We sell seasonal decorations through supermarkets and party shops.
For Halloween we need a large black widow spider that stands on a table or porch, lights up and plays a sound. It need not move by itself.

1. Volume: 30,000 a year.
2. Looks: a glossy, wrinkled black spider. Its eyes and the red mark on its back must glow.
3. Standing size: a span of at least 600 mm. At most 800 mm wide, 500 mm long and 170 mm high.
4. Packing: it goes into a carton of 500 x 400 x 190 mm inside. The customer sets it up without tools, and no piece may come loose in the box.
5. Mass: at most 750 g with cells.
6. Standing: it must not sag, even if only four feet touch the ground. A push of 20 N on any foot, from the side or from below, must do no damage.
7. Hanging: it can also hang by one foot from a 3 mm cord.
8. Supply: three AAA cells (IEC R03, up to 10.5 x 44.5 mm, flat of the minus end at least 4.3 mm). Their cover opens only with a tool, and any screw must stay with the cover.
9. In the shop: customers start the show with a try-me button at the carton's wall, up to 200 mm from the middle of the head. Cells are fitted at the factory, and the button must still work after 12 months.
10. At home: a clap must start the show too. After that year, the same cells must last two more weeks at 20 shows a day, each of up to 15 s.
11. Sound: at least 60 dB at 1 m.
12. Environment: dry rooms and covered porches. No rain.

# The design

**What the brief means in numbers**

I budget 625 g with cells, or 6.13 N. On eight feet that is 0.77 N each, and on four it is 1.53 N. The hard case is 20 N at the foot that stands furthest out, 311 mm from its leg's root.

**Decisions**

1. **Legs that fit the carton.** Rigid legs at the smallest allowed span, 600 mm, overhang a 500 mm carton by 100 mm; with the widest pair on its 640 mm diagonal, the front feet would still not fit. Plug-in legs would be loose pieces. So each leg folds at a knee and stays on the body. The spider stands 698 x 439 x 147 mm and folds to about 440 x 330 x 165 mm. It is taller folded, because the rear feet swing down under the belly.

2. **A knee that stands on a stop.** Friction alone would have to hold 0.77 N x 152 mm = 117 N mm on eight feet, and 233 N mm on four. Instead the floor opens each knee until the end faces of both legs meet. Only the crown bears, 10 to 16.5 mm above the pin. At 20 N the moment is 20 x 152 = 3.0 N m, so stop and pin carry 180 to 300 N.
   - A 4 mm steel pin is pressed into two ears of the upper leg and runs free in two cheeks of the lower leg.
   - A rubber sleeve on the pin, 16.5 mm long, is squeezed to 14.8 mm between the cheeks. It only has to hold the lower leg in the hand: 19 g at about 80 mm is 15 N mm. I estimate 55 N mm from the sleeve, still to be tested.

3. **Two lower legs for four poses.** The four pairs of upper legs differ in length and slope. The angle of each knee lies in the upper leg's end face, so one long lower leg serves the two front pairs and one short one the two rear pairs. The long one has a 4 mm hanging hole, 20 mm from its tip.

4. **Leg roots that resist a sideways knock.** Upper legs moulded with the belly would need slides for their pin holes in eight directions within one large mould. Separate legs need only two slides each. A single screw would let a leg turn, so a 7 mm peg under the heel stands in a tube of the belly, and the screw's boss enters a shelf 17 mm further out.
   - Sideways, the peg takes 20 x (311 - 13) / 17 = 351 N. With the force 2.8 mm from its root, and a section modulus of 34.7 mm³, it sees 28 MPa. PP yields at about 30 MPa.
   - From below, the screw takes 20 x (311 + 4) / 17 = 371 N.
   - Sideways, the foot also twists the upper leg, most in the front pair, from 188 mm off its line: 20 x 188 = 3.76 N m. With straight webs the open wall, about 40 mm round, would see 3 x 3,760 / (40 x 2.6²) = 42 MPa of shear. The keel would relieve that by about a sixth, but PP yields at some 17 MPa in shear. So crossed ribs, 1.6 mm thick, close the open side like a lattice.
   - Round some 200 mm² the wall then carries 3,760 / (2 x 200) = 9.4 N/mm, or 3.6 MPa. Across the 19 mm underside that makes 179 N, or 127 N in each of two ribs at about 45°. Over the leg's height of 14 mm this bends a rib 13 mm deep with 1,780 N mm, and its free edge sees 3 x 1,780 / (1.6 x 13²) = 20 MPa. Toward the flanks the ribs are lower and see more. Before the four upper-leg moulds are released, a leg so ribbed must have stood the 20 N push.

5. **A head that opens at leg height.** A split along the spine would run through the face. I part head and abdomen level, 48 mm above the floor. The legs are laid in from above, and the carapace closes over their heels. A 1.6 mm lip on each lower shell locates the upper one.

6. **A waist that cannot roll or nod.** The abdomen ends in a hollow oval neck, 26 x 20 mm, which carries the wires. Its flange lies between two ribs in each head shell, with 0.13 mm of play a side. Two screws, 49 mm apart, hold its lugs on the belly.

7. **Light without loose eyes.** Eight single eyes would mean eight fastenings. One translucent red ABS moulding carries all eight on stalks, with an LED behind each. A red PS lens shows two bands that stand about 2 mm proud of the back, over four LEDs. The eyes draw 57 mA and the back 42 mA.

8. **Sound from underneath.** The lens takes the back and the eyes take the face, so the 28 mm speaker looks down through 27 holes, 30 mm above the floor. A foam ring seals its rim.

9. **Cells that survive the shelf.** A plain on-off switch either kills the try-me button or feeds the microphone for a year: 0.5 mA x 8,760 h = 4,380 mAh, far beyond an AAA cell. The slide switch therefore has three positions: off, try me and on. At try me only the button works, at about 25 µA, which takes 219 mAh in a year.

10. **A battery cover for a child's home.** Two hooks and one sunk screw hold the door under the abdomen. A rubber washer keeps the screw in it.

11. **Soft palps.** The thin feelers beside the jaws are TPE, so they bend when knocked. Each has an eye pushed tight on the boss of a front head screw.

**Making 30,000 spiders a year**

- Shells, legs, door, clamp and button: injection moulded in black PP. Shell walls are 2.2 mm and leg walls 2.6 mm. The legs are open underneath, so the core leaves downward. A keel stiffens them, with crossed ribs in the upper legs and webs in the lower ones.
- Knee pins, 240,000 a year: cold headed from C10C wire and blackened.
- Cell contacts: stamped from DC01 strip and nickel plated. Cell springs: coiled from 0.4 mm wire, 3.8 mm across, inside the cell's 4.3 mm flat.
- Boards: FR4.
- Bought: speaker, microphone, switches, LEDs, plugs, rubber and foam parts, cells, and 31 screws in two sizes.

**Wires and plugs**

- No wire enters a leg.
- The plugs inside the head have two, three and four poles, so no two are alike.
- The eyes' pair is 200 mm long, so the carapace can lie in front of the belly while it is plugged in. Two clips hold the slack.
- The button's lead is about 250 mm long. In the button, each core goes round a post that takes the pull.

**Order of assembly**

1. Push a sleeve into each lower leg and join the leg's halves with the pin.
2. Fit springs, contacts and lamp board to the abdomen bottom. Screw the lens into the top, then close the abdomen.
3. Fit the eyes and palps to the carapace.
4. Fit speaker, clamp and sound board in the belly. Screw down the waist and plug in.
5. Lay in the eight legs, one screw each.
6. Plug in the eyes and close the head with four screws from below.
7. Fit cells and door, then plug in the button.

Cells change from below with one screw. To change a leg, the head must be opened. I accept that, because the closed head is what holds the heels.

**Check against the brief**

1. Volume: met by the processes chosen.
2. Looks and glow: wrinkles and glow met, with 12 LEDs. The gloss isn't shown: the polish of the moulds must still be specified.
3. Standing size: met, 698 x 439 x 147 mm.
4. Carton: met, about 440 x 330 x 165 mm folded, with no tools and no loose pieces.
5. Mass: met, 625 g budgeted. My estimates for the single pieces add up to about 670 g, also under 750 g; the loads from its weight would then grow by 7%.
6. Four feet: not shown yet. The knees rest on stops, and under an even load a leg screw takes 1.53 x 315 / 17 = 28 N. But how far the PP legs bend and creep in weeks, with the load uneven, must be worked out before their moulds are released. The 20 N push: to be tested. From the side, the crossed ribs see 20 MPa and more toward the flanks, and the peg at 28 MPa has almost no reserve, even without the notch at its root. It must grow: at 8 mm it would see 19 MPa. The ribs at the flanks, and the knee, which takes 20 x 193 = 3.9 N m from the side, still need their sums.
7. Hanging: met. The hole is 4 mm, and the weight puts about 0.6 N m on the knee, or 40 to 60 N on its stop. The pin then presses on the cheeks with 60 / (2 x 4 x 2.6) = 2.9 MPa, a tenth of PP's yield.
8. Cells and cover: met. Cells of 10.5 x 44.5 mm fit the box, 35 x 11.2 mm at a pitch of 11.5 mm, and leave each spring 4.8 mm. The cover has one screw, kept by its washer.
9. Button: met for reach, about 250 mm. The year on the shelf is to be tested; sleep alone takes 219 mAh.
10. Two weeks at home: to be tested. Listening takes 0.5 mA x 336 h = 168 mAh, and 280 shows take 280 x 0.22 A x 15 s = 257 mAh. With the shelf year's sleep that is 644 mAh, from cells of roughly 1,000 mAh at low drain. The shows in the shop must come out of the rest, at 0.9 mAh each: 356 mAh gives about 390, or one a day. The buyer must say how many to expect; for more, the show at try me must become shorter or dimmer. The clap's threshold needs a test too.
11. Sound: to be tested. I estimate 65 to 70 dB.
12. Environment: met for dry places. The grille and switch openings are not sealed.

design.py (build123d, millimetres) builds the pieces and their assembly, and ends with product, the parts list, where each made piece names the folder of its shop programs. Its other words: bodies: what moves as one, the first standing still; joins: how the copies of a body hold; joints: a tree, each at 0 in the pose drawn; holds_by: the pair that keeps a setting, or hand, or load; lifted: off the floor for this move; stops: copies that meet at the end of a range; springs: their two ends; cables: drawn only; order: each copy with the way it comes from, and how far; show: about six seconds of the product at work; yearly: how many are made in a year; spec: the ratings, loads, sizes and flows of such a product; turn: leaves its place by turning. Part 1 of 2:

FILE: design.py
"""Halloween spider: eight legs with folding knees, glowing eyes and back, and sound, from three AAA cells."""

import cmath
import functools
import math
from bisect import bisect
from itertools import accumulate
from typing import NamedTuple

from build123d import *


# Shells
SEAM_Z = 48  # head and abdomen part at this height; their sizes count from it
WALL, INNER_WALL = 2.2, 1.6
DRAFT = 0.6  # of bosses, ribs and pockets
PLAY = 0.15  # between mouldings, a side
LEAD_IN = 0.4  # chamfer of bosses, pins and seats
LIP_HEIGHT, LIP_INSET, LIP_PLAY, LIP_DRAFT = 1.6, 1.2, 0.25, 3  # locating lip of the lower shells, and its play a side in the upper ones
WRINKLE = 1
FACE_RISE, FACE_WIDTH, SOCKET_WIDTH = 1.4, 50, 4.5  # the face is a raised shield, and each eye lies in a mound

# Level outlines: z, half width, front y, widest y, rear y, fullness (2 is an ellipse)
CARAPACE = [(-2, 66.2, -46.2, 4, 48.2, 3.2), (3, 65.5, -45.5, 4, 47.5, 3.2), (10, 63, -41.5, 4, 45, 3.1), (17, 56, -35, 4, 42, 2.7), (23, 47, -30, 5, 39.5, 2.4),
            (31, 37.5, -23, 6, 35, 2.2), (38, 26.5, -13, 7, 28, 2.1), (41.5, 14, -3, 8, 19, 2), (42.8, 6, 3, 8, 13, 2)]
BELLY = [(3, 66.3, -46.3, 4, 48.3, 3.2), (-2, 65.6, -45.6, 4, 47.7, 3.2), (-8, 63.5, -44, 4, 47, 3.2), (-13, 59, -41, 4, 45.5, 3.2), (-16.5, 52, -37, 4, 43, 3.2),
         (-18, 45, -33, 4, 40, 3.2)]
ABDOMEN_TOP = [(-2, 61.2, 51.8, 92, 179.2, 2.2), (3, 60.5, 52.3, 92, 178.3, 2.2), (16, 56.5, 54.5, 92, 172, 2.2), (32, 49, 59.5, 94, 162, 2.1), (46, 38, 67, 96, 146, 2.1),
               (56, 24, 79, 99, 129, 2), (60.5, 12, 91, 101, 115, 2), (61.7, 5, 97, 102, 107, 2)]
ABDOMEN_BOTTOM = [(3, 61.3, 51.7, 92, 179.3, 2.2), (-2, 60.7, 52.2, 92, 178.6, 2.2), (-12, 58, 54, 94, 175, 2.2), (-23, 51, 58, 99, 167, 2.4), (-31, 41, 63, 104, 158, 2.7),
                  (-34, 32, 68, 107, 150, 3)]

# Arched sections along x: x, y and z of the rim's middle, backward tilt, width, height, fullness
JAW = [(24, 14, -2, 0, 30, 15, 2.2), (38, 15, -2, 0, 32, 16, 2.2), (47, 15.5, -2, 0, 30, 14, 2.2), (53, 13, -3.5, 0, 22, 11.5, 2.2), (59, 9, -6.5, 0, 13, 9, 2.2),
       (65, 5.5, -9.5, 8, 4.5, 4.5, 2.2)]
JAW_ROOT, JAW_DROOP = 48, 24  # where the jaws' rims leave the seam, and their slope
JAW_FLUTES, FLUTE = 7, 0.6  # wrinkles along each jaw, and their height
KNOB_AT, KNOB_D, KNOB_HEIGHT = (34.5, -39), 17, 14  # between jaw and palp
KNOB_HOLLOW = (34.5, -36.5)
PALP = [(26, 38, 0.5, 0, 6, 4.5, 2.3), (31, 40, 0.5, 0, 8, 7, 2.3), (37, 42.5, 0.5, 0, 9, 8, 2.3), (43, 44.5, 0.5, 0, 9.5, 8.5, 2.3), (49, 44.5, -5, -14, 9, 9.5, 2.3),
        (55, 42, -13, -24, 8, 8, 2.3), (62, 36.5, -22.5, -20, 6.5, 6.5, 2.3), (69, 29.5, -32, 3, 3.5, 4, 2.3)]
PALP_WALL = 2.4
PALP_RINGS, PALP_RING_HEIGHT = (26, 58), 0.45  # from its eye
PALP_EYE_D, PALP_EYE_HEIGHT, PALP_GRIP = 10.5, 6, 0.2  # its eye is tight on the boss of a front screw
NECK_WIDTH, NECK_HEIGHT, NECK_SPAN = 26, 10, (35, 60)  # half of the waist
FLANGE_WIDTH, FLANGE_HEIGHT, FLANGE_Y = 34, 12.5, 38.6  # caught between two saddles in the head
LUG_SCREW, LUG_WIDTH = (24.5, FLANGE_Y), 8  # two screws draw the lugs of both its halves down on the belly


class Leg(NamedTuple):
    root: tuple  # in the head; its sizes count from here
    heading: float
    run: float  # level part, from the root to the bend
    slope: float
    length: float  # from the bend to the knee
    lower: str


class Lower(NamedTuple):
    stop_tilt: float  # of the shoulder that bears on the upper leg
    ribbed_to: float
    ring_height: float
    hole_x: float  # hanging hole, or 0; the right front foot needs it, and all four from that mould have it
    rows: list


LEGS = {"front": Leg((52.5, -15), -65, 19.5, 37, 133, "long"),
        "second": Leg((49, 1), -16.5, 23, 27, 154, "long"),
        "third": Leg((49, 16), 8, 23, 31, 141, "short"),
        "rear": Leg((43, 26), 40, 28, 50, 101, "short")}
LOWER_LEGS = {"long": Lower(38, 156, 0.7, 171,
                            [(19, 0, -2.5, 27, 25.5, 21.5, 3.2), (28, 0, -2, 12, 22.5, 15.5, 2.8), (40, 0, -1.5, 2, 19.5, 12.5, 2.6), (58, 0, -1.5, 0, 18.5, 12, 2.6),
                             (79, 0, -1.5, 0, 18.5, 12, 2.6), (93, 0, -2.5, 0, 22.5, 15.5, 2.6), (105, 0, -5.5, 0, 19.5, 13.5, 2.6), (125, 0, -10, 0, 17, 11, 2.6),
                             (149, 0, -16, 0, 15, 9.5, 2.6), (159, 0, -18.5, 0, 16.5, 11, 2.6), (166, 0, -20, 0, 12.5, 9, 2.6), (181, 0, -23.5, 0, 10, 7, 2.6),
                             (191, 0, -25.5, 10, 6.5, 3.5, 2.6)]),
              "short": Lower(43, 135, 0.45, 0,
                             [(21, 0, -2.5, 29, 24, 20.5, 3), (30, 0, -2.5, 13, 19.5, 14, 2.7), (41, 0, -2.5, 2, 17, 12.5, 2.6), (56, 0, -2.5, 0, 16, 11.5, 2.6),
                              (72, 0, -2.5, 0, 16, 11.5, 2.6), (84, 0, -4, 0, 17.5, 14.5, 2.6), (94, 0, -7, 0, 15.5, 12.5, 2.6), (120, 0, -14, 0, 13, 9.5, 2.6),
                              (145, 0, -20, 0, 10.5, 7.5, 2.6), (160, 0, -24, 0, 8, 5.5, 2.6), (169, 0, -26, 10, 4.5, 3, 2.6)])}
LEG_ROOT = [(-2, 0, 0, -2, 8.5, 13.5, 2.4), (3, 0, 0, 0, 11.5, 15.5, 2.4), (8, 0, 0, 0, 14.2, 16.3, 2.4), (12, 0, 0, 0, 16.5, 16.4, 2.4), (16, 0, 0, 0, 18, 16.5, 2.4)]
# Upper leg: distance from the bend or (negative) from the knee, share of the slope in the tilt, width, height, fullness
THIGH = [(10, 0.6, 21, 16, 2.4), (26, 1, 22, 15.5, 2.4), (-36, 1, 22.5, 16, 2.4), (-23, 0.9, 24, 17, 2.5), (-11, 0.6, 26, 19, 2.7), (-2, 0.3, 26.5, 19.5, 2.8)]
SIDE_LEAN = 9  # draft of the legs' flanks
LEG_WALL = 2.6  # the legs are open underneath
RING_PITCH, RING_HEIGHT, RINGS_FROM = 4.6, 0.7, 21.5  # ring wrinkles; they begin where a leg leaves the head
WEB_PITCH, WEB, KEEL, BRACE = 22, 1.1, 2, 1.6  # cross webs, the rib along the middle, and the crossed ribs that keep an upper leg from twisting
LEG_SCREW, SHELF, SHELF_D, LEG_SPIGOT = 13, 4.5, 9.8, 2  # one screw draws a leg down on a shelf of the belly, which the screw's boss enters
PEG_X, PEG_D, PEG_BORE, PEG_LENGTH = -4, 7, 2.6, 6  # a peg under its heel stands in a socket of the belly; peg and boss bear a knock at the foot
HEEL_HEIGHT, HEEL_PLAY = 11, 0.2  # the heel lies under a rib of the carapace
MOUNT_RIB, MOUNT_GAP, BEAM = 2, 3.8, 3

# Knee
KNEE_WIDTH, KNEE_HEIGHT = 25.5, 16.5  # of the stop face, above the pin
STOP_R = 7  # pin to stop face
STOP_FROM, SET_BACK = 10, 2  # only its crown bears; below that the lower leg's face falls back by this angle, clear of the ears
UPPER_RIM, LOWER_RIM = 1, 3  # rims below the pin
FOLDED = 14  # between the rims of a folded leg
EAR_R, EAR_RISE, EAR_OUT, EAR_IN = 6.9, 4, 14.4, 10.2
CHEEK_R, CHEEK_OUT, CHEEK_IN, CHEEK_SLOPE = 5.5, 10, 7.4, 10
GUSSET, GUSSET_RISE, POCKET_Z = 3, 1.2, 7  # at a cheek's root, and the roof of the pocket that the cheeks swing in
EAR_ROOT, UPPER_WEB, STOP_WEB, LOWER_WEB = 8.3, 9, 3, 11  # where an ear starts inside the flank, and the knee's webs from the pin
DIMPLE_D, DIMPLE_DEPTH = 6.6, 1.4
PIN_D, PIN_HEAD_D, PIN_HEAD_HEIGHT, PIN_KNURL, PIN_ROUND = 4, 6, 1.2, 2.2, 0.5
PIN_TIP_D, PIN_POINT = 2.2, 1.6  # its point finds the holes, and opens the sleeve
EAR_HOLE, CHEEK_HOLE = PIN_D - 0.08, PIN_D + 0.2  # the pin is pressed in the ears and free in the cheeks
BRAKE_D, BRAKE_BORE, BRAKE_LENGTH = 7.5, 3.5, 16.5  # a rubber sleeve grips the pin and presses on both cheeks
CRADLE_R, CRADLE_RISE, CRADLE_END = 4, 0.8, 5.2  # a half-round cradle on each cheek stops it on the pin's axis
GATE_PAD, GATE_PAD_X, GATE_PAD_Z = (3, 2), 17, (-2.9, -0.4)  # a flat on the first ring's rim, where the gate is cut off
RAMP_FROM, RAMP_SLOPE = 2.4, 20  # below the pin, the cheeks open to let it in

# Screws for plastics; the long ones hold the legs, the waist and the door
SCREW_D, SCREW_LENGTH, PILOT_D, CLEARANCE_D, BOSS_D = 2.6, 8, 2.1, 2.9, 5.6
LONG_D, LONG_LENGTH, LONG_PILOT_D, LONG_CLEARANCE_D, LONG_BOSS_D, LONG_BORE = 2.9, 13, 2.3, 3.2, 6.5, 6.2
WELL_D, WELL_BORE, WELL_FLOOR = 9, 5.8, 1.6
SEAT_Z, SPIGOT_Z = -0.5, -1.7  # top of a well, and end of the boss that enters it
LEG_PILOT, HEAD_PILOT, ABDOMEN_PILOT = 12.5, 16, 20  # top of the pilot holes
FRONT_SCREW, REAR_SCREW = (PALP[0][1], -PALP[0][0]), (35, 35)  # the front ones pass the palps' eyes
ABDOMEN_SCREWS = [(45, 76), (35, 151)]

# Eyes, on a plate that looks forward and up
EYE_TILT, EYE_PLATE = 45, 19.5
EYES = [(11.5, -8.5, 15, 18), (7.5, 8.5, 9, 18.5), (22, 8.5, 11, 16), (12.5, 26.5, 9, 11.5)]  # across, up, diameter, height of the dome's rim
EYE_DOME = 0.33  # its height, as a share of the diameter
EYE_WALL = 1.4
EYE_WEB = [(0, -18), (19, -18), (30, -8), (30, 14), (16, 33), (0, 33)]
EYE_SCREW, EYE_TAB_Z, TAB, TAB_THICK = (35, -2), 17, 9, 2.4
EYE_POST, LAMP_POST = (21, -2), 8

# The marking: two raised windows of one lens
FRONT_BAND = [(0, 81.5), (9, 81), (16, 78), (24, 75), (27.5, 79), (24, 89), (22, 99), (17, 105), (8, 105), (0, 104.5)]
REAR_BAND = [(0, 113), (12, 114.5), (21, 114.5), (30, 111), (38, 107), (41, 112), (35, 124), (25, 133), (12, 138), (0, 139)]
LENS_WEB = [(0, 77), (12, 76), (24, 70.5), (33, 77), (40.5, 92), (45, 110), (39, 126), (27, 137), (12, 142), (0, 143)]
BAND_RISE = 2
LENS_WALL, LENS_GAP = 1.8, 0.3
LENS_SCREW, LENS_SEAT_Z = (32.5, 96), 38

# Battery box for three AAA cells (IEC R03), under the abdomen
CELL_D, CELL_LENGTH, CELL_PITCH, CELL_GRAMS = 10.3, 44.3, 11.5, 11
BOX_Y, BOX_WIDTH, BOX_LENGTH, BOX_DEPTH = 107, 35, 50.5, 11.2
DOOR, DOOR_WIDTH, DOOR_FRONT, DOOR_REAR = 1.8, 39, 33, 31  # thickness, width, and edges from the box's middle
DOOR_SCREW, DOOR_EAR_D, DOOR_EAR, DOOR_BOSS = 33, 9.8, 4.4, 18  # the screw's head lies sunk in the door's ear
KEEPER_D, KEEPER_BORE, KEEPER = 5, 2.5, 0.5  # a rubber washer keeps the screw in the door
HOOK_X, HOOK_WIDTH, HOOK_REACH, HOOK, HOOK_PLAY = 10, 6, 2.5, 1.4, 0.25
CONTACT, CONTACT_WIDTH, CONTACT_HEIGHT, CONTACT_CORNER = 0.3, 9.5, 10.6, 0.8
CONTACT_SLOT, CONTACT_LIP = 1.1, 0.9  # a contact stands between the lips of its slot and two ribs
PIP_D, PIP_HEIGHT, TAIL_WIDTH, TAIL_LENGTH, TAIL_HOLE = 1.6, 0.6, 3, 6, 1.2
SPRING_D, SPRING_WIRE, SPRING_COILS, SPRING_FREE = 3.8, 0.4, 5, 7.8  # its end coil lies inside the 4.3 flat of a cell's minus (IEC 60086-2)
SPRING_FITTED = BOX_LENGTH - CELL_LENGTH - 2 * CONTACT - PIP_HEIGHT
FLOOR_Z = ABDOMEN_BOTTOM[-1][0]
ROOF_Z = FLOOR_Z + DOOR + BOX_DEPTH
CELL_Z = ROOF_Z - CONTACT_HEIGHT / 2

# Electronics; places on a board count from its middle
VOLTS = 4.5
BOARD = 1
BELLY_Z = BELLY[-1][0]
SOUND_BOARD, SOUND_BOARD_Y, SOUND_BOARD_Z, SOUND_BOARD_SCREW = (56, 28), 19, -9, (24, 0)
SOCKETS = {"eyes": (-14, 10), "waist": (0, 10), "speaker": (14, 10)}  # on top
POLES = {"eyes": 3, "waist": 4, "speaker": 2, "button": 2}  # no two plugs inside the head are alike
CLIP_X, CLIP_HEIGHT = 24, 5  # two forks on the belly's beam keep the slack of the eyes' pair off the seam and the bosses
BUTTON_SOCKET, SWITCH_AT, MIC_AT = (19, -9), (-17, -9), (-4, -9)  # underneath
PANEL, PANEL_DEPTH = (51, 11), 2  # they face a sunk panel of the belly, so that nothing stands out
EYE_BOARD, EYE_BOARD_UP, EYE_PADS = (52, 43), 9, [(-1.85, 9), (1.85, 9)]  # one LED behind each eye
LAMP_BOARD, LAMP_SCREW, LAMP_LEDS, LAMP_PADS = (50, 12), 21, [(-14, 2), (-5, 2), (5, 2), (14, 2)], [(-1.85, -3.5), (1.85, -3.5)]
LEAD_PITCH, LEAD_HOLE = 2.54, 0.9
SPEAKER_Y, CLAMP_SCREW, CLAMP_Z = -14.5, 20, -9
FOAM, FOAM_FITTED = 2, 1.35  # the ring that seals the speaker's rim
GRILLE_D, GRILLE = 2.8, [(2.4, 3), (6.4, 9), (10.4, 15)]  # holes: circle's radius and count
MIC_HOLE, MIC_SLEEVE_D, MIC_SLEEVE = 2, 8, 5.5
SOCKET_SIZE, PLUG_SIZE, PLUG_GRIP, PH_PITCH, PH_HOLE = (5.9, 4.5, 6), (4.7, 3.3, 4.5), 0.04, 2, 0.75  # JST PH with two poles; each further one adds a pitch
PH_OFFSET = 0.55  # from the row of pins to the middle of the body

# Try-me button
BUTTON_AT, BUTTON_TILT = (250, -36), 25
CUP_R, CUP_HEIGHT, CUP_WALL, CUP_CHAMFER = 8.3, 7.3, 1.2, 1.2
COVER_R, COVER_SKIRT, CAP_R, CAP_WALL, CAP_DISH_R, CAP_DISH = 12, 2.3, 5.5, 1, 2.5, 0.3
BRIM_R, BRIM, BRIM_PLAY = 10.8, 1, 0.1  # the cup's brim, inside the cover's skirt
BEADS, BEAD_ARC, BEAD = 3, 50, 0.45  # beads in the skirt snap under it
CAP_PLAY, CAP_STROKE, CAP_STOP_R = 0.25, 0.45, (2.2, 3)  # under the cover, and until its stop ring lands on the switch's body
SOLDER_ROOM = 1.8  # between the board and the cap's skirt, for the lead's joints
BUTTON_BOARD_R, BUTTON_BOARD_Z, BUTTON_PADS = 6.8, 2.8, [(-4.9, -1.85), (-4.9, 1.85)]
RELIEF_D, RELIEF_AT = 3.6, (1, 3)  # under the board each core goes round a post, which takes the pull on the lead
LEAD_WIDTH, WIRE_D = 2.2, 0.9  # notch for the twin lead, and one of its cores
LEAD_WAY = [(41, -11, 17), (58, -28, 9), (73, -39, 3), (102, -48, 1), (145, -52, 1), (182, -44, 1), (216, -40, 4)]

# Bought parts
SPEAKER_D, SPEAKER_H, SPEAKER_RIM, SPEAKER_RIM_H, SPEAKER_TRAY, SPEAKER_FLOOR, SPEAKER_CUP, SPEAKER_VENT = 28, 5, 2, 0.6, 2.6, 22, 13.5, 2.2
SWITCH_SIZE, SWITCH_LEVER, SWITCH_STEP = (10.6, 4.4, 4.5), (2, 1.5, 4), 2  # off, try me, on
SWITCH_PINS, SWITCH_PITCH, SWITCH_LEGS, SWITCH_LEG_HOLE = 4, 2, 10.2, 1.5
SWITCH_TRAVEL = 2 * SWITCH_STEP
TACT_W, TACT_H, TACT_BODY, TACT_PLUNGER, TACT_SPAN, TACT_PITCH, TACT_TRAVEL = 6, 4.3, 3.5, 3.5, 9, 4.5, 0.25
MIC_D, MIC_H = 6, 2.9

UP = (Align.CENTER, Align.CENTER, Align.MIN)
DOWN = (Align.CENTER, Align.CENTER, Align.MAX)
FAR = 400
SECTOR = 20  # points in a patch of a shell's skin
UNDER_RIM = 0.6  # a hollow's arch starts so far below the rim


def tan(degrees):
    return math.tan(math.radians(degrees))


def toward(degrees):
    return cmath.rect(1, math.radians(degrees))


def ramp(value, start, end):
    """0 before start, 1 past end, and smooth between them."""
    t = min(max((value - start) / (end - start), 0), 1)
    return t * t * (3 - 2 * t)


def both(*spots):
    """Each place on the right, and its twin on the left."""
    return [(side * x, y) for x, y in spots for side in (1, -1)]


def in_line(at, pitch, count):
    return [(at[0] + (k - (count - 1) / 2) * pitch, at[1]) for k in range(count)]


def pair(at, pitch):
    return in_line(at, pitch, 2)


def closed(half):
    """A symmetric outline from its right half."""
    return [*half, *((-x, y) for x, y in half[-2:0:-1])]


def turned(profile, plane=Plane.XZ):
    """A profile of radius and height, revolved."""
    with BuildPart() as part:
        with BuildSketch(plane):
            with BuildLine():
                Polyline(*profile, close=True)
            make_face()
        revolve(axis=Axis(plane.origin, plane.y_dir))
    return part.part


def post(d, z0, z1, at=(0, 0), draft=DRAFT, lead=0):
    """A round post or hole, d across at z0, that widens toward z1 by its draft. lead chamfers it at z0, or flares it if negative."""
    high, r = abs(z1 - z0), d / 2
    end = [(r - lead, 0), (r + abs(lead) * tan(draft), abs(lead))] if lead else [(r, 0)]
    return turned([(0, 0), *end, (r + high * tan(draft), high), (0, high)], Plane((*at, z0), x_dir=(1, 0, 0), z_dir=(0, z0 - z1, 0)))


def boss(end, root, at):
    return post(BOSS_D, end, root, at, lead=LEAD_IN)


def pilot(mouth, end, at, d=PILOT_D):
    """The hole that a screw cuts its thread in; it narrows from its mouth."""
    return post(d, mouth - math.copysign(LEAD_IN / 2, end - mouth), end, at, -DRAFT, -1.25 * LEAD_IN)


def block(wide, long, z0, z1, at=(0, 0), draft=DRAFT):
    """A block or pocket, wide x long at z0, that widens toward z1 by its draft."""
    with BuildPart() as part:
        with BuildSketch(Plane((*at, z0), x_dir=(1, 0, 0), z_dir=(0, 0, z1 - z0))):
            Rectangle(wide, long)
        extrude(amount=abs(z1 - z0), taper=-draft)
    return part.part


def rib(thick, start, end, z0, z1):
    """An upright wall between two places, that thickens toward z1."""
    run = complex(*end) - complex(*start)
    return Pos(*start) * Rot(0, 0, math.degrees(cmath.phase(run))) * block(abs(run), thick, z0, z1, (abs(run) / 2, 0))


def sleeve(outside, bore, long):
    """A soft tube or washer at its free size, about its middle."""
    with BuildPart() as part:
        Cylinder(outside / 2, long)
        Hole(bore / 2)
    return part.part


def across(points, half=FAR / 2, plane=Plane.XZ):
    """A profile in a vertical plane, run out to both sides."""
    with BuildPart() as part:
        with BuildSketch(plane):
            with BuildLine():
                Polyline(*points, close=True)
            make_face()
        extrude(amount=half, both=True)
    return part.part


def span(rows):
    return sum(math.dist(a[:3], b[:3]) for a, b in zip(rows, rows[1:]))


def row_at(rows, s):
    """The row so far along curves that pass through the given rows and never overshoot them."""
    steps = [math.dist(a[:3], b[:3]) for a, b in zip(rows, rows[1:])]
    ends = [0, *accumulate(steps)]
    rates = [[(v - u) / h for u, v in zip(a, b)] for a, b, h in zip(rows, rows[1:], steps)]
    slopes = [rates[0], *([2 * p * q / (p + q) if p * q > 0 else 0 for p, q in zip(a, b)] for a, b in zip(rates, rates[1:])), rates[-1]]
    k = min(bisect(ends, s), len(steps)) - 1
    t, h = (s - ends[k]) / steps[k], steps[k]
    return [(1 + 2 * t) * (1 - t) ** 2 * a + t * (1 - t) ** 2 * h * p + t * t * (3 - 2 * t) * b + t * t * (t - 1) * h * q
            for a, b, p, q in zip(rows[k], rows[k + 1], slopes[k], slopes[k + 1])]


def blend(rows, count, start=0, end=None):
    """Rows at even steps."""
    end = span(rows) if end is None else end
    return [row_at(rows, start + (end - start) * k / (count - 1)) for k in range(count)]


def oval(angle, fullness):
    """A point of the unit oval."""
    c, s = math.cos(angle), math.sin(angle)
    r = (abs(c) ** fullness + abs(s) ** fullness) ** (-1 / fullness)
    return r * c, r * s


def arch(row, skirt=0, swell=lambda u, v: 0, count=12):
    """A limb's section: an arch on a flat rim. With skirt, its flanks run on so far below the rim."""
    x, y, z, tilt, wide, high, fullness = row

    def point(side, rise):
        spot = complex(x, z) + toward(90 + tilt) * rise
        return spot.real, y + side, spot.imag

    spots = [oval(math.pi * k / count, fullness) for k in range(count + 1)]
    curve = [point(u * (wide / 2 + swell(u, v) - v * high * tan(SIDE_LEAN)), v * (high + swell(u, v))) for u, v in spots]
    feet = [point(side * (wide / 2 + skirt * tan(1)), -skirt) for side in (-1, 1) if skirt]
    corners = [curve[-1], *feet, curve[0]]
    return Wire([Edge.make_spline(curve, parameters=list(range(count + 1))), *(Edge.make_line(a, b) for a, b in zip(corners, corners[1:]))])


def limb(rows, start=0, end=None):
    """A limb's smooth skin, or a stretch of it."""
    end = span(rows) if end is None else end
    return Solid.make_loft([arch(row) for row in blend(rows, round((end - start) / 2.5) + 2, start, end)])


def fluted(rows):
    """A jaw's skin, with wrinkles that run to its tip."""
    flutes = lambda row: lambda u, v: FLUTE * row[4] / rows[0][4] * v * math.cos(JAW_FLUTES * math.acos(u) + math.sin(row[0] / 4) / 2) ** 2
    return Solid.make_loft([arch(row, swell=flutes(row), count=6 * JAW_FLUTES) for row in blend(rows, round(span(rows) / 2.5) + 2)])


def ringed(rows, start, end, high):
    """A limb's skin with ring wrinkles from start to end, no two of them alike."""
    count = round((end - start) / RING_PITCH)
    creases = [(start + (end - start) * (k + 0.16 * math.sin(2.4 * k) * (k < count)) / count, 2.5 * math.sin(1.1 * k) * (k < count)) for k in range(count + 1)]

    def section(s, lean, swell=lambda u, v: 0):
        x, y, z, tilt, *size = row_at(rows, s)
        return arch((x, y, z, tilt + lean, *size), swell=swell)

    rings = [Solid.make_loft([section(*a), section((a[0] + b[0]) / 2, (a[1] + b[1]) / 2, lambda u, v: high * (0.8 + 0.2 * math.sin(3 * u + 2 * k))), section(*b)])
             for k, (a, b) in enumerate(zip(creases, creases[1:]))]
    return limb(rows, 0, start).fuse(*rings, limb(rows, end), glue=True)


def channel(rows, wall, start=-FAR, past=(0, 0), skirt=1, ruled=False):
    """The room that a wall leaves in a limb, open underneath, from x = start to where the limb gets too thin. past: how far it runs beyond its ends."""
    rows = blend(rows, round(span(rows) / 3) + 2)
    crown = [complex(r[0], r[2]) + toward(90 + r[3]) * r[5] for r in rows]
    inner = []
    for k, (x, y, z, tilt, wide, high, fullness) in enumerate(rows):
        a, b = max(k - 1, 0), min(k + 1, len(rows) - 1)
        way = (crown[b] - crown[a]) / toward(tilt)
        flare = (abs(rows[b][4] - rows[a][4]) / 2 + abs(rows[b][1] - rows[a][1])) / math.dist(rows[a][:3], rows[b][:3])
        wide, high = wide - 2 * wall * math.hypot(1, flare), high - wall * min(abs(way) / way.real, 1.8)
        foot = complex(x, z) - UNDER_RIM * toward(90 + tilt)
        if x >= start and wide > 2.4 and high > 1.2:
            inner.append([foot.real, y, foot.imag, tilt, wide + 2 * UNDER_RIM * tan(SIDE_LEAN), high + UNDER_RIM, fullness])

    def beyond(row, more):
        count = math.ceil(abs(more) / 3)
        steps = [more * k / count * toward(row[3]) for k in range(1, count + 1)]
        return [[row[0] + step.real, row[1], row[2] + step.imag, *row[3:]] for step in steps]

    return Solid.make_loft([arch(row, skirt, count=8) for row in (*beyond(inner[0], -past[0])[::-1], *inner, *beyond(inner[-1], past[1]))], ruled)


def loop(points, stretch):
    """A smooth closed outline through points, in stretches of so many of them."""
    spot = lambda k: Vector(points[k % len(points)])
    way = lambda k: (8 * (spot(k + 1) - spot(k - 1)) - spot(k + 2) + spot(k - 2)) / 12
    return Wire([Edge.make_spline([spot(k + i) for i in range(stretch + 1)], [way(k), way(k + stretch)], parameters=list(range(stretch + 1)), scale=False)
                 for k in range(stretch // 4, len(points), stretch)])


def dome(rows, wall=0, relief=lambda x, y, z: (0, 0), around=40, count=16):
    """A shell's skin through level outlines, or the room that a wall leaves in it. relief gives how far a point of the skin stands out sideways and upward."""
    rim, top, outlines = rows[0], abs(rows[-1][0]), []
    for k, (z, half, front, mid, rear, fullness) in enumerate(blend(rows, count)):
        half *= 1 - wall / rim[1]
        ahead, behind = (mid - front) * (1 - wall / (rim[3] - rim[2])), (rear - mid) * (1 - wall / (rim[4] - rim[3]))
        points = []
        for i in range(around):
            u, v = oval(2 * math.pi * i / around, fullness)
            spot = complex(half * u, v * (behind if v > 0 else ahead))
            out, lift = relief(spot.real, mid + spot.imag, z) if 0 < k < count - 1 else (0, 0)
            spot *= 1 + out / abs(spot)
            points.append((spot.real, mid + spot.imag, z * (1 - wall / top) + lift))
        outlines.append(loop(points, SECTOR))
    return Solid.make_loft(outlines)


def seam_step(rows, inset, high):
    """What lies inside a shell's rim by inset, up to high."""
    _, half, front, mid, rear, fullness = min(blend(rows, 400), key=lambda row: abs(row[0]))
    gaps = [(z, inset + z * tan(LIP_DRAFT)) for z in (-1, high)]
    return dome([(z, half - gap, front + gap, mid, rear - gap, fullness) for z, gap in gaps], count=2)


def rebate(lower):
    """The room for a lower shell's lip in the upper one. It is taken from the lower shell's own outline, so its play is even all round."""
    return seam_step(lower, LIP_INSET - LIP_PLAY, LIP_HEIGHT + LIP_PLAY)


def seam_side(way, z=0):
    """All that lies above (1) or below (-1) that height."""
    return Solid.make_box(FAR, FAR, FAR, Plane((-FAR / 2, -FAR / 2, z - FAR * (way < 0))))


# Legs: x runs outward from the root, z up from the seam


def knee(leg):
    """The knee pin, as x + jz."""
    return leg.run + complex(leg.length, UPPER_RIM) * toward(leg.slope)


def droop(leg):
    """The lower leg's slope when its tip stands on the floor."""
    x, _, z = LOWER_LEGS[leg.lower].rows[-1][:3]
    return math.degrees(math.asin((SEAM_Z + knee(leg).imag) / math.hypot(x, z)) + math.atan2(z, x))


def shoulder(lower):
    """The lower end of a lower leg's stop face, from the pin."""
    tilt = toward(lower.stop_tilt)
    return complex((STOP_R + LOWER_RIM * tilt.imag) / tilt.real, -LOWER_RIM)


def fold(leg):
    """How far a knee folds, until the lower leg's land lies on the upper leg's rim."""
    return 180 - leg.slope - droop(leg) - FOLDED


def land(rise=0):
    """What the upper leg's rim takes of a folded lower leg's shoulder."""
    corners = [complex(along, UPPER_RIM + rise - deep) * toward(-FOLDED) for along, deep in ((0, 0), (30, 0), (30, 8), (0, 8))]
    return across([(corner.real, corner.imag) for corner in corners], 2 * EAR_OUT)


def set_back(lower, more=0):
    """What a lower leg's shoulder lacks under the crown of its stop face."""
    start, down = complex(STOP_R + more, STOP_FROM), toward(SET_BACK - 90)
    corners = [(start + complex(along, -deep) * down) * toward(lower.stop_tilt) for along, deep in ((-1, 0), (30, 0), (30, 3), (-1, 3))]
    return across([(corner.real, corner.imag) for corner in corners], 2 * EAR_OUT)


def upper_rows(leg):
    stop_tilt = LOWER_LEGS[leg.lower].stop_tilt - droop(leg)
    rows = list(LEG_ROOT)
    for along, share, *size in THIGH:
        spot = leg.run + (along if along > 0 else leg.length + along) * toward(leg.slope)
        rows.append((spot.real, 0, spot.imag, share * leg.slope, *size))
    end = knee(leg) + STOP_R * toward(stop_tilt)
    return [*rows, (end.real, 0, end.imag, stop_tilt, KNEE_WIDTH, KNEE_HEIGHT, THIGH[-1][-1])]


def lower_rows(lower):
    spot = shoulder(lower)
    drop = -(spot / toward(lower.stop_tilt)).imag
    return [(spot.real, 0, spot.imag, lower.stop_tilt, KNEE_WIDTH, KNEE_HEIGHT + drop, 3.8), *lower.rows]


def knee_plane(leg):
    """At the pin: x square to the stop face, y along it."""
    way = toward(upper_rows(leg)[-1][3])
    return Plane((knee(leg).real, 0, knee(leg).imag), x_dir=(way.real, 0, way.imag), z_dir=(0, -1, 0))


def cheek_plane(lower):
    way = toward(lower.stop_tilt)
    return Plane((0, 0, 0), x_dir=(way.real, 0, way.imag), z_dir=(0, -1, 0))


def fork_gap(half, z):
    """The room between two ears or cheeks, 2 x half wide at height z."""
    return across([(side * (half - rise * tan(DRAFT)), z + rise) for side, rise in ((1, -FAR / 2), (1, 40), (-1, 40), (-1, -FAR / 2))], FAR, Plane.YZ)


def leg_ribs(rows, first, last, crossed=False):
    """A keel between two values of x, and cross webs at even steps along it. With crossed, only the end webs stay, and crossed ribs run between the steps."""
    rim = [r for r in blend(rows, round(span(rows))) if first <= r[0] <= last]
    count = max(round(len(rim) / WEB_PITCH), 1)
    places = [rim[(len(rim) - 1) * k // (2 * count)] for k in range(2 * count + 1)]
    section = [(side * (KEEL / 2 + rise * tan(DRAFT)), rise) for side, rise in ((1, -3), (1, 28), (-1, 28), (-1, -3))]
    keel = Solid.make_loft([Wire.make_polygon([(r[0], y, r[2] + rise) for y, rise in section]) for r in places])
    nodes, half = places[::2], EAR_IN + LEG_WALL / 2
    webs = [block(WEB, 2 * EAR_OUT, r[2] - 4, r[2] + 30, (r[0], 0)) for r in (nodes[::count] if crossed else nodes)]
    braces = [rib(BRACE, (a[0], -side * half), (b[0], side * half), min(a[2], b[2]) - 4, max(a[2], b[2]) + 30)
              for a, b in zip(nodes, nodes[1:]) for side in (1, -1) if crossed]
    return [keel, *webs, *braces]


def heel():
    """The inner end of an upper leg, with its peg."""
    with BuildPart() as part:
        with BuildSketch():
            with Locations((PEG_X / 2, 0)):
                SlotCenterToCenter(-PEG_X, PEG_D + 0.6)
        extrude(amount=HEEL_HEIGHT, taper=DRAFT)
        add(post(PEG_D, -PEG_LENGTH, 0, (PEG_X, 0), lead=2 * LEAD_IN))
    return part.part


@functools.cache
def make_upper_leg(name):
    leg = LEGS[name]
    rows, pin, plane = upper_rows(leg), knee(leg), knee_plane(leg)
    with BuildPart() as room:
        add(channel(rows, LEG_WALL, start=rows[0][0] + LEG_WALL, past=(0, 6)))
        add(fork_gap(EAR_IN, pin.imag), mode=Mode.INTERSECT)
        add(leg_ribs(rows, LEG_SCREW - 0.5, pin.real - UPPER_WEB, crossed=True), mode=Mode.SUBTRACT)
        add([post(LONG_BOSS_D, -5, 20, (LEG_SCREW, 0)), block(LEG_WALL, 2 * EAR_OUT, -5, 20, (LEG_SCREW, 0))], mode=Mode.SUBTRACT)
    with BuildPart() as pocket:
        add(block(4 * CHEEK_R, 4 * EAR_OUT, pin.imag + POCKET_Z, pin.imag - 20, (pin.real + CHEEK_R - 0.6, 0)))
        add(fork_gap(EAR_IN, pin.imag), mode=Mode.INTERSECT)
    with BuildPart() as ears:
        for side in (1, -1):
            with BuildSketch(plane.offset(side * EAR_ROOT)):
                with Locations((0, EAR_RISE / 2)):
                    SlotCenterToCenter(EAR_RISE, 2 * EAR_R, rotation=90)
            extrude(amount=side * (EAR_OUT - EAR_ROOT), taper=2)
        fillet([e for f in ears.faces().filter_by(Plane.XZ) if abs(f.center().Y) > EAR_IN for e in f.edges()], 1)
    with BuildPart() as upper:
        add(ringed(rows, RINGS_FROM, span(rows) - 3, RING_HEIGHT * min(0.8 / tan(leg.slope), 1)))
        add([ears.part, heel()])
        add(room.part, mode=Mode.SUBTRACT)
        add(post(LONG_BOSS_D - 0.1, -LEG_SPIGOT, 1, (LEG_SCREW, 0), lead=LEAD_IN))
        add([pocket.part, pilot(-LEG_SPIGOT, LEG_PILOT, (LEG_SCREW, 0), LONG_PILOT_D), post(PEG_BORE, HEEL_HEIGHT - LEG_WALL, -PEG_LENGTH, (PEG_X, 0))], mode=Mode.SUBTRACT)
        with Locations(plane.offset(EAR_OUT)):
            CounterBoreHole(EAR_HOLE / 2, DIMPLE_D / 2, DIMPLE_DEPTH, depth=2 * EAR_OUT)
        with Locations(plane.offset(-EAR_OUT)):
            Cylinder(DIMPLE_D / 2, DIMPLE_DEPTH, align=UP, mode=Mode.SUBTRACT)
    return upper.part


def make_front_upper_leg():
    return make_upper_leg("front")


def make_second_upper_leg():
    return make_upper_leg("second")


def make_third_upper_leg():
    return make_upper_leg("third")


def make_rear_upper_leg():
    return make_upper_leg("rear")


def hanging_hole(lower):
    return post(4, lower.rows[-1][2], 0, (lower.hole_x, 0))


def cheek_gap():
    """The room between a lower leg's cheeks, less the two cradles over the sleeve's ends."""
    with BuildPart() as cradles:
        add(block(4 * CRADLE_END, 2 * EAR_OUT, 0, 2 * KNEE_HEIGHT, (-CRADLE_END, 0)))
        Cylinder(CRADLE_R, 4 * EAR_OUT, rotation=(90, 0, 0), mode=Mode.SUBTRACT)
        add(fork_gap(CHEEK_IN - CRADLE_RISE, 0), mode=Mode.SUBTRACT)
    return fork_gap(CHEEK_IN, 0) - cradles.part


def sleeve_ramps():
    """What the cheeks lack at their lower edges: a funnel that squeezes the sleeve on its way up."""
    slope = [(CHEEK_IN + (depth - RAMP_FROM) * tan(RAMP_SLOPE), -depth) for depth in (RAMP_FROM - 1, CHEEK_R + 1)]
    return across([*slope, *((-y, z) for y, z in slope[::-1])], CHEEK_R + 2, Plane.YZ)


@functools.cache
def make_lower_leg(name):
    """Built about the knee pin, along x."""
    lower = LOWER_LEGS[name]
    rows, plane = lower_rows(lower), cheek_plane(lower)
    root, top = STOP_R + 1, CHEEK_R * toward(90 - CHEEK_SLOPE)
    waist = top.imag - (root - GUSSET - top.real) * tan(CHEEK_SLOPE)
    with BuildPart() as yoke:  # the cheeks run on inside; two webs and a rib keep them from bending inward, and back the stop face
        add(block(2 * LOWER_WEB, 2 * EAR_OUT, -2 * LOWER_RIM, 2 * KNEE_HEIGHT))
        add(cheek_gap(), mode=Mode.SUBTRACT)
        add([block(KEEL, 2 * EAR_OUT, -2 * LOWER_RIM, 2 * KNEE_HEIGHT, (x, 0)) for x in (STOP_WEB, LOWER_WEB)])
        add(block(2 * LOWER_WEB, KEEL, -2 * LOWER_RIM, 2 * KNEE_HEIGHT))
    with BuildPart() as room:
        add(channel(rows, LEG_WALL, past=(3, 0)))
        add(yoke.part, mode=Mode.SUBTRACT)
        add(leg_ribs(rows, 26, lower.ribbed_to), mode=Mode.SUBTRACT)
    with BuildPart() as cheeks:
        with BuildSketch(plane):
            Circle(CHEEK_R)
            Polygon((0, -CHEEK_R), (root, -CHEEK_R), (root, waist + GUSSET_RISE), (root - GUSSET, waist), (top.real, top.imag), align=None)
        extrude(amount=CHEEK_OUT, both=True)
        chamfer(cheeks.faces().filter_by(Plane.XZ).edges(), LEAD_IN)
        with Locations(plane):
            Hole(CHEEK_HOLE / 2, depth=EAR_OUT)
        add([cheek_gap(), sleeve_ramps()], mode=Mode.SUBTRACT)
    with BuildPart() as shin:
        add(ringed(rows, 3, lower.ribbed_to, lower.ring_height))
        add(block(*GATE_PAD, *GATE_PAD_Z, (GATE_PAD_X, shin.part.bounding_box().max.Y - GATE_PAD[1] / 2 + 0.05), -DRAFT))
        add(room.part, mode=Mode.SUBTRACT)
        add([land(), set_back(lower)], mode=Mode.SUBTRACT)
        add(cheeks.part)
        if lower.hole_x:
            add(hanging_hole(lower), mode=Mode.SUBTRACT)
    return shin.part


def make_long_lower_leg():
    return make_lower_leg("long")


def make_short_lower_leg():
    return make_lower_leg("short")


PIN_LENGTH = 2 * EAR_OUT - DIMPLE_DEPTH


def make_knee_pin():
    """Knurled under its head."""
    with BuildPart() as pin:
        Cylinder(PIN_D / 2, PIN_LENGTH - PIN_POINT, align=DOWN)
        with Locations((0, 0, -PIN_LENGTH)):
            Cone(PIN_TIP_D / 2, PIN_D / 2, PIN_POINT, align=UP)
        Cylinder(PIN_HEAD_D / 2, PIN_HEAD_HEIGHT, align=UP)
        fillet(pin.edges().group_by(Axis.Z)[-1], PIN_ROUND)
    return pin.part


def leg_place(leg, side):
    """On the head; side 1 is +x."""
    return Pos(side * leg.root[0], leg.root[1]) * Rot(0, 0, 90 + side * (leg.heading - 90))


def at_each_leg(*shapes):
    return [leg_place(leg, side) * shape for leg in LEGS.values() for side in (1, -1) for shape in shapes]


# Head and abdomen: z counts from the seam

FORWARD = Rot(0, 0, -90)  # turns a limb's x toward the front
EYE_PLANE = Plane.XY.rotated((90 - EYE_TILT, 0, 0)).offset(EYE_PLATE)


def shoulders(x, y, z):
    """A ridge runs from the crown of the head to each leg."""
    ridge = 0
    for leg in LEGS.values():
        spot = complex(abs(x) - leg.root[0], y - leg.root[1]) / toward(leg.heading)
        ridge = max(ridge, ramp(abs(spot.imag), 10, 0) * ramp(spot.real, -16, 6))
    return 3 * ridge * ramp(z, 3, 14)


def eye_mounds(x, y, z):
    """1 at an eye's edge, and 0 beyond its mound."""
    up = EYE_PLANE.to_local_coords(Vector(x, y, z)).Y
    return max(ramp(math.hypot(abs(x) - at, up - high) - d / 2, SOCKET_WIDTH, 0.5) for at, high, d, _ in EYES) * ramp(y, 6, 0)


def head_form(x, y, z):
    """What both faces of the wall follow: the shoulders, the mounds, and the shield that runs from the eyes down to the jaws."""
    up, mound = EYE_PLANE.to_local_coords(Vector(x, y, z)).Y, eye_mounds(x, y, z)
    shield = ramp(abs(x), FACE_WIDTH / 2 + 3, FACE_WIDTH / 2 - 2) * ramp(z, 4, 11) * ramp(up, 14, 4) * ramp(y, 6, 0)
    return 0, shoulders(x, y, z) + FACE_RISE * max(mound, 0.6 * shield + 0.4 * mound) * ramp(z, 41, 35)


def head_skin(x, y, z):
    """Wrinkles run down from the crown, crossed by finer ones; they fade round the eyes."""
    angle = math.atan2(abs(x), CARAPACE[0][3] - y)
    wave = 0.2 + 0.5 * math.cos(42 * angle + 1.5 * math.sin(7 * angle) + math.sin(z / 5))
    depth = WRINKLE * ramp(z, 2, 9) * ramp(z, 42, 33) * (0.3 + 0.7 * ramp(angle, 0.4, 0.8)) * (1 - 0.8 * eye_mounds(x, y, z))
    return depth * wave, depth * (wave + 0.15 + 0.35 * math.cos(z / 1.1 + 2.5 * math.sin(11 * angle))) + head_form(x, y, z)[1]


def abdomen_skin(x, y, z):
    """Furrows fan out from the waist; pleats on the flanks pass into warts over the back."""
    angle = math.atan2(abs(x), ABDOMEN_TOP[0][3] - y)
    furrows = (0.5 + 0.9 * math.cos(0.9 * x / (1 + z / 70))) * ramp(angle, 0.75, 0.4) * ramp(z, 8, 24) * ramp(z, 56, 46)
    pleats = (0.3 + 0.6 * math.cos(44 * angle + 1.2 * math.sin(5 * angle) + math.sin(z / 6))) * ramp(angle, 0.4, 0.75) * ramp(z, 2, 16) * ramp(z, 54, 36)
    warts = (0.4 + 0.9 * math.cos(x / 1.6 + math.sin(y / 5)) * math.cos(y / 1.6 + math.sin(abs(x) / 5))) * ramp(y, 64, 78) * ramp(z, 12, 30) * ramp(z, 62, 58)
    return WRINKLE * (furrows + pleats), WRINKLE * warts


def lens_skin(x, y, z):
    return 0, 0.35 * math.cos(x / 1.5) * math.cos(y / 1.5) * ramp(math.hypot(x, y - ABDOMEN_TOP[-1][3]), 7, 14)


def neck(way, wall=0, size=(NECK_WIDTH, NECK_HEIGHT), ends=NECK_SPAN):
    """The upper (1) or lower (-1) half of the waist, less a wall all round."""
    with BuildPart() as half:
        with BuildSketch(Plane.XZ):
            with Locations((0, -way * UNDER_RIM)):
                SlotOverall(size[0] - 2 * wall, 2 * (size[1] + UNDER_RIM - wall))
        extrude(amount=-FAR)
        add(block(FAR, ends[1] - ends[0] - 0.2, way * (size[1] + 1), -way * (3 + wall / 4), (0, sum(ends) / 2)), mode=Mode.INTERSECT)
    return half.part


def flange(way):
    return neck(way, size=(FLANGE_WIDTH, FLANGE_HEIGHT), ends=(FLANGE_Y - WALL / 2, FLANGE_Y + WALL / 2))


def lugs(way):
    """One on each side of the upper (1) or lower (-1) half of the waist; they meet at the seam."""
    with BuildPart() as part:
        with BuildSketch(Plane((0, LUG_SCREW[1], 0), x_dir=(1, 0, 0), z_dir=(0, 0, way))):
            SlotCenterToCenter(2 * LUG_SCREW[0], LUG_WIDTH)
        extrude(amount=WALL, taper=2 * DRAFT)
        add([post(LONG_CLEARANCE_D, 0, way * WALL, at) for at in both(LUG_SCREW)], mode=Mode.SUBTRACT)
    return part.part


def neck_way(way, wall):
    return neck(way, wall, ends=(NECK_SPAN[0] - 1, NECK_SPAN[1] + 2))


def saddles(way):
    """Two ribs with the waist's flange between them; they end clear of its lugs."""
    gap = WALL / 2 + PLAY + INNER_WALL / 2
    return [block(FLANGE_WIDTH + 2, INNER_WALL, way * (WALL + 2 * PLAY), way * 40, (0, FLANGE_Y + side * gap)) for side in (1, -1)]


def jaw_rim(rise=0):
    """All that lies under the carapace's rim, which droops along the jaws."""
    tip = -JAW[-1][0] - 1
    low = rise + (tip + JAW_ROOT) * tan(JAW_DROOP)
    return across([(FAR, rise), (-JAW_ROOT, rise), (tip, low), (-FAR, low), (-FAR, -FAR), (FAR, -FAR)], plane=Plane.YZ)


def jaws(shape):
    right = FORWARD * shape
    return [right, right.mirror(Plane.YZ)]


def knobs(at=KNOB_AT, wall=0):
    """The knobs beside the jaws, or their hollows; they start under the seam."""
    with BuildPart() as knob:
        with BuildSketch(Plane.XZ):
            Ellipse(KNOB_D / 2 - wall, KNOB_HEIGHT - wall)
            Rectangle(KNOB_D, KNOB_HEIGHT, align=(Align.MIN, Align.MIN), mode=Mode.INTERSECT)
        revolve(axis=Axis.Z)
    return [Pos(*place, -1) * Rot(0, 0, 90) * knob.part for place in both(at)]


def leg_arches(play=PLAY, skirt=12):
    """Where the legs and palps leave the head."""
    arches = []
    for leg in LEGS.values():
        way = channel(upper_rows(leg)[:len(LEG_ROOT) + 2], -play, skirt=skirt)
        arches += [leg_place(leg, side) * way for side in (1, -1)]
    return [*arches, *jaws(channel(PALP[:5], -play, start=PALP[1][0], skirt=skirt))]


def eye_holes(start, end):
    return [EYE_PLANE.location * post(d + 2 * PLAY, start, end, (side * x, up), 0) for x, up, d, _ in EYES for side in (1, -1)]


HEAD_SCREWS = both(FRONT_SCREW, REAR_SCREW)
PEGS = [(at.real, at.imag) for at in (complex(*leg.root) + PEG_X * toward(leg.heading) for leg in LEGS.values())]  # on the right
BEAM_Y = PEGS[1][1]


@functools.cache
def make_carapace():
    with BuildPart() as room:
        add(jaws(channel(JAW, WALL, start=JAW[0][0] + 4)))
        add(block(FAR, INNER_WALL, -1, 20, (0, CARAPACE[0][2])), mode=Mode.SUBTRACT)  # closes the jaws off from the head
        add(dome(CARAPACE, WALL, head_form, around=80, count=20))
        add(knobs(KNOB_HOLLOW, WALL))
        add([jaw_rim(), rebate(BELLY)])
        add(leg_arches())
        add(saddles(1), mode=Mode.SUBTRACT)
        add(neck_way(1, -PLAY))
        add([boss(SPIGOT_Z, 40, at) for at in HEAD_SCREWS], mode=Mode.SUBTRACT)
        add(at_each_leg(block(MOUNT_RIB, PEG_D, HEEL_HEIGHT + HEEL_PLAY, 40, (PEG_X, 0))), mode=Mode.SUBTRACT)
        add([boss(EYE_TAB_Z, 45, at) for at in both(EYE_SCREW)], mode=Mode.SUBTRACT)
        add([block(PALP_EYE_D, WEB, PALP_EYE_HEIGHT, 30, at) for at in both(FRONT_SCREW)], mode=Mode.SUBTRACT)  # a palp's eye stops on this rib
        add([pilot(SPIGOT_Z, HEAD_PILOT, at) for at in HEAD_SCREWS])
        add([pilot(EYE_TAB_Z, EYE_TAB_Z + 10, at) for at in both(EYE_SCREW)])
    with BuildPart() as carapace:
        add(dome(CARAPACE, relief=head_skin, around=160, count=30))
        add([jaw - jaw_rim(-0.5) for jaw in jaws(fluted(JAW))])
        add(knobs())
        add(room.part, mode=Mode.SUBTRACT)
        add(eye_holes(0, 30), mode=Mode.SUBTRACT)
    return carapace.part


def well_bores(places, floor):
    """From below: the way for head and driver, the screw's hole, and the seat of the boss."""
    head = SPIGOT_Z - WELL_FLOOR
    return [part for at in places for part in (post(WELL_BORE, head, floor - 1, at), post(CLEARANCE_D, head, SPIGOT_Z, at, 0), post(BOSS_D + 2 * PLAY, SPIGOT_Z, 1, at))]


def on_sound_board(spot):
    return spot[0], SOUND_BOARD_Y + spot[1]


def leg_recess(wall=0, top=-SHELF):
    """The notch in the belly's side that a leg's screw sits in, grown by a wall."""
    with BuildPart() as recess:
        with BuildSketch(Plane((LEG_SCREW + LONG_BORE, 0, top), x_dir=(1, 0, 0), z_dir=(0, 0, -1))):
            SlotCenterToCenter(2 * LONG_BORE, LONG_BORE + 2 * wall)
        extrude(amount=top - BELLY_Z + 1, taper=-1)
    return recess.part


def leg_mount():
    """Two ribs run in from that notch to the tube that takes the leg's peg."""
    with BuildPart() as mount:
        add(post(PEG_D + 2 * (PLAY + MOUNT_RIB), 0, BELLY_Z, (PEG_X, 0)))
        add([rib(MOUNT_RIB, (PEG_X, y), (LEG_SCREW, y), 0, BELLY_Z) for y in (-(MOUNT_GAP + MOUNT_RIB) / 2, (MOUNT_GAP + MOUNT_RIB) / 2)])
        add(leg_recess(MOUNT_RIB, 0))
    return mount.part


def leg_frame():
    """On each side one wall ties the four mounts to the wells of the head's screws; a cross beam ties the two sides."""
    chain = [FRONT_SCREW, *PEGS, REAR_SCREW, LUG_SCREW]
    socket = PEG_D + 2 * (PLAY + PEG_LENGTH * tan(DRAFT))
    with BuildPart() as frame:
        add(at_each_leg(leg_mount()))
        add([rib(MOUNT_RIB, start, end, -WALL - 2 * PLAY if b == LUG_SCREW else 2 * SEAT_Z, BELLY_Z) for a, b in zip(chain, chain[1:]) for start, end in zip(both(a), both(b))])
        add(block(2 * PEGS[1][0], BEAM, SEAT_Z, BELLY_Z, (0, BEAM_Y)))
        add([post(socket, 0, BELLY_Z - 1, at, -DRAFT, -LEAD_IN) for at in both(*PEGS)], mode=Mode.SUBTRACT)
    return frame.part


def panel(wall=0):
    """The sunk panel under the sound board, grown by a wall."""
    return block(PANEL[0] + 2 * wall, PANEL[1] + 2 * wall, BELLY_Z + PANEL_DEPTH + wall, BELLY_Z - 1, on_sound_board((0, SWITCH_AT[1])), 3)


SPEAKER_Z = BELLY_Z + WALL + FOAM_FITTED
PANEL_Z = BELLY_Z + PANEL_DEPTH + WALL  # its inner face

@functools.cache
def make_belly():
    floor, switch = BELLY_Z + WALL, on_sound_board(SWITCH_AT)
    posts = [(at, SOUND_BOARD_Z) for at in both(on_sound_board(SOUND_BOARD_SCREW))] + [(at, CLAMP_Z) for at in both((CLAMP_SCREW, SPEAKER_Y))]
    with BuildPart() as lip:  # front and rear, between the legs
        add(seam_step(BELLY, LIP_INSET, LIP_HEIGHT))
        Box(2 * FRONT_SCREW[0] - PALP_EYE_D, FAR, FAR, mode=Mode.INTERSECT)
        Box(NECK_WIDTH + 2, FAR, FAR, align=(Align.CENTER, Align.MIN, Align.CENTER), mode=Mode.SUBTRACT)
    with BuildPart() as room:
        add(seam_side(1))
        add(lip.part, mode=Mode.SUBTRACT)
        add(dome(BELLY, WALL))
        add(saddles(-1), mode=Mode.SUBTRACT)
        add(Pos(0, 0, PLAY) * neck_way(-1, -PLAY))  # the waist rests on the bottom of this cradle
        add([post(LONG_BOSS_D, -WALL, BELLY_Z, at) for at in both(LUG_SCREW)], mode=Mode.SUBTRACT)
        add([post(WELL_D, SEAT_Z, BELLY_Z, at) for at in HEAD_SCREWS], mode=Mode.SUBTRACT)
        add(leg_frame(), mode=Mode.SUBTRACT)
        add(panel(WALL), mode=Mode.SUBTRACT)
        add([block(WEB, SWITCH_SIZE[1], SOUND_BOARD_Z - 1.5, floor, at) for at in pair(switch, SWITCH_SIZE[0] + 0.5 + WEB)], mode=Mode.SUBTRACT)  # they take the push on the switch
        add([post(BOSS_D, top, BELLY_Z, at) for at, top in posts], mode=Mode.SUBTRACT)
        add(post(SPEAKER_D + 2 * PLAY + 2.4, SPEAKER_Z + 2, BELLY_Z, (0, SPEAKER_Y)), mode=Mode.SUBTRACT)
        add(post(SPEAKER_D + 2 * PLAY + 0.1, SPEAKER_Z + 2.1, floor, (0, SPEAKER_Y), -DRAFT, -LEAD_IN - 0.1))
    with BuildPart() as belly:
        add(dome(BELLY))
        add(room.part, mode=Mode.SUBTRACT)
        add(at_each_leg(post(SHELF_D, -SHELF - LEAD_IN, 0, (LEG_SCREW, 0))))  # a full wall round each leg's screw
        add([block(INNER_WALL, BEAM - 0.6, CLIP_HEIGHT, SEAT_Z, at) for clip in both((CLIP_X, BEAM_Y)) for at in pair(clip, 2 * WIRE_D + 0.1 + INNER_WALL)])
        add([*well_bores(HEAD_SCREWS, BELLY_Z), panel()], mode=Mode.SUBTRACT)
        add(at_each_leg(leg_recess(), post(LONG_CLEARANCE_D, -SHELF, 0, (LEG_SCREW, 0))), mode=Mode.SUBTRACT)
        add(at_each_leg(post(LONG_BOSS_D - 0.1 + 2 * PLAY, -LEG_SPIGOT, 0, (LEG_SCREW, 0))), mode=Mode.SUBTRACT)
        add([pilot(-WALL, floor + 1, at, LONG_PILOT_D) for at in both(LUG_SCREW)], mode=Mode.SUBTRACT)
        add([pilot(top, BELLY_Z + 1.3, at) for at, top in posts], mode=Mode.SUBTRACT)
        with BuildSketch(Plane.XY.offset(BELLY_Z)):
            with Locations((0, SPEAKER_Y)):
                for radius, count in GRILLE:
                    with PolarLocations(radius, count):
                        Circle(GRILLE_D / 2)
        extrude(amount=WALL, mode=Mode.SUBTRACT)
        with BuildSketch(Plane.XY.offset(PANEL_Z - WALL)):
            with Locations(on_sound_board(MIC_AT)):
                Circle(MIC_HOLE / 2)
            with Locations(switch):
                RectangleRounded(SWITCH_LEVER[0] + SWITCH_TRAVEL + 1, SWITCH_LEVER[1] + 1, 0.5)
            with Locations(on_sound_board((BUTTON_SOCKET[0], BUTTON_SOCKET[1] + PH_OFFSET))):
                RectangleRounded(SOCKET_SIZE[0] + 1, SOCKET_SIZE[1] + 1, 0.5)
        extrude(amount=WALL, mode=Mode.SUBTRACT)
    return belly.part


def patch(half, grow=0):
    """An upright prism on a symmetric, flowing outline."""
    points = [complex(*p) for p in closed(half)]
    ways = [b - a for a, b in zip(points[-1:] + points, points[1:] + points[:1])]
    outlines = []
    for z, more in ((20, 0.2), (70, -0.3)):
        spots = [p - 1j * way / abs(way) * (grow + more) for p, way in zip(points, ways)]
        outlines.append(Wire([Edge.make_spline([(p.real, p.imag, z) for p in spots], periodic=True, parameters=list(range(len(spots) + 1)))]))
    return Solid.make_loft(outlines, ruled=True)


def bands(grow=0):
    return [patch(band, grow) for band in (FRONT_BAND, REAR_BAND)]


@functools.cache
def make_abdomen_top():
    with BuildPart() as room:
        add(dome(ABDOMEN_TOP, WALL))
        add([seam_side(-1), rebate(ABDOMEN_BOTTOM)])
        add(neck_way(1, WALL))
        add([boss(SPIGOT_Z, 50, at) for at in both(*ABDOMEN_SCREWS)], mode=Mode.SUBTRACT)
        add([boss(LENS_SEAT_Z, 60, at) for at in both(LENS_SCREW)], mode=Mode.SUBTRACT)
        add([pilot(SPIGOT_Z, ABDOMEN_PILOT, at) for at in both(*ABDOMEN_SCREWS)])
        add([pilot(LENS_SEAT_Z, LENS_SEAT_Z + 8, at) for at in both(LENS_SCREW)])
    with BuildPart() as shell:
        add(dome(ABDOMEN_TOP, relief=abdomen_skin, around=180, count=44))
        add([neck(1), flange(1), lugs(1)])
        add(room.part, mode=Mode.SUBTRACT)
        add(bands(PLAY + 0.05), mode=Mode.SUBTRACT)
    return shell.part


def lens_cups(wall=0):
    """The wells that take the abdomen's bosses, less a wall."""
    return [post(BOSS_D + 2 * (PLAY + LENS_WALL - wall), LENS_SEAT_Z - LENS_WALL + wall, 60, at) for at in both(LENS_SCREW)]


def band_hollows(wall):
    with BuildPart() as hollows:
        add(bands(-wall))
        add(dome(ABDOMEN_TOP, wall - BAND_RISE), mode=Mode.INTERSECT)
    return hollows.part


@functools.cache
def make_marking_lens():
    with BuildPart() as windows:
        add(bands())
        add(dome(ABDOMEN_TOP[3:], -BAND_RISE, lens_skin, around=120, count=40), mode=Mode.INTERSECT)
    with BuildPart() as room:
        add(dome(ABDOMEN_TOP, WALL + LENS_GAP + LENS_WALL))
        add(band_hollows(LENS_WALL))
        add(lens_cups(), mode=Mode.SUBTRACT)
    with BuildPart() as lens:
        add(patch(LENS_WEB))
        add(dome(ABDOMEN_TOP, WALL + LENS_GAP), mode=Mode.INTERSECT)
        add(windows.part)
        add(room.part, mode=Mode.SUBTRACT)
        add([*lens_cups(LENS_WALL), *(post(CLEARANCE_D, 20, LENS_SEAT_Z, at, 0) for at in both(LENS_SCREW))], mode=Mode.SUBTRACT)
    return lens.part


# Contacts at the ends of the battery box: middle across, and end (1 is the rear)
BRIDGE_WIDTH = CONTACT_WIDTH + CELL_PITCH
BRIDGES = [(-CELL_PITCH / 2, 1), (CELL_PITCH / 2, -1)]
TERMINALS = [(-CELL_PITCH, -1), (CELL_PITCH, 1)]
DOOR_MID, DOOR_LENGTH = BOX_Y + (DOOR_REAR - DOOR_FRONT) / 2, DOOR_FRONT + DOOR_REAR
HOOKS, LEDGE_Z = both((HOOK_X, BOX_Y - DOOR_FRONT)), FLOOR_Z + WALL + 0.4
BACK_LAMP_Z = ROOF_Z + INNER_WALL + LAMP_POST
BACK_LAMP_POSTS = [(0, BOX_Y + side * LAMP_SCREW) for side in (1, -1)]
DOOR_EAR_AT, DOOR_SEAT_Z = (0, BOX_Y + DOOR_SCREW), FLOOR_Z + DOOR_EAR - DOOR


def door_plate(play=0, wall=0, below=0):
    """The door's plate and ear; with play their recess."""
    grow = 2 * (play + wall)
    return [block(DOOR_WIDTH + grow, DOOR_LENGTH + grow, FLOOR_Z + DOOR + wall, FLOOR_Z - below, (0, DOOR_MID)),
            post(DOOR_EAR_D + grow, FLOOR_Z + DOOR_EAR + wall, FLOOR_Z - below, DOOR_EAR_AT, 3)]


def battery_box(wall):
    """The box and the door's recess, grown by a wall."""
    return [block(BOX_WIDTH + 2 * wall, BOX_LENGTH + 2 * (CONTACT_SLOT - CONTACT + wall), ROOF_Z + wall, FLOOR_Z - 2, (0, BOX_Y)), *door_plate(PLAY, wall, 2)]


def hook_windows():
    """Where the door's hooks pass the floor, and the ledges that they bear on."""
    return [part for x, y in HOOKS for part in (block(HOOK_WIDTH + 1, 2 * HOOK_REACH, FLOOR_Z - 1, FLOOR_Z + 8, (x, y + HOOK_REACH - 2 * PLAY), 0),
                                                block(HOOK_WIDTH + 1, 2 * HOOK_REACH + 1, LEDGE_Z, FLOOR_Z + 8, (x, y), 0))]
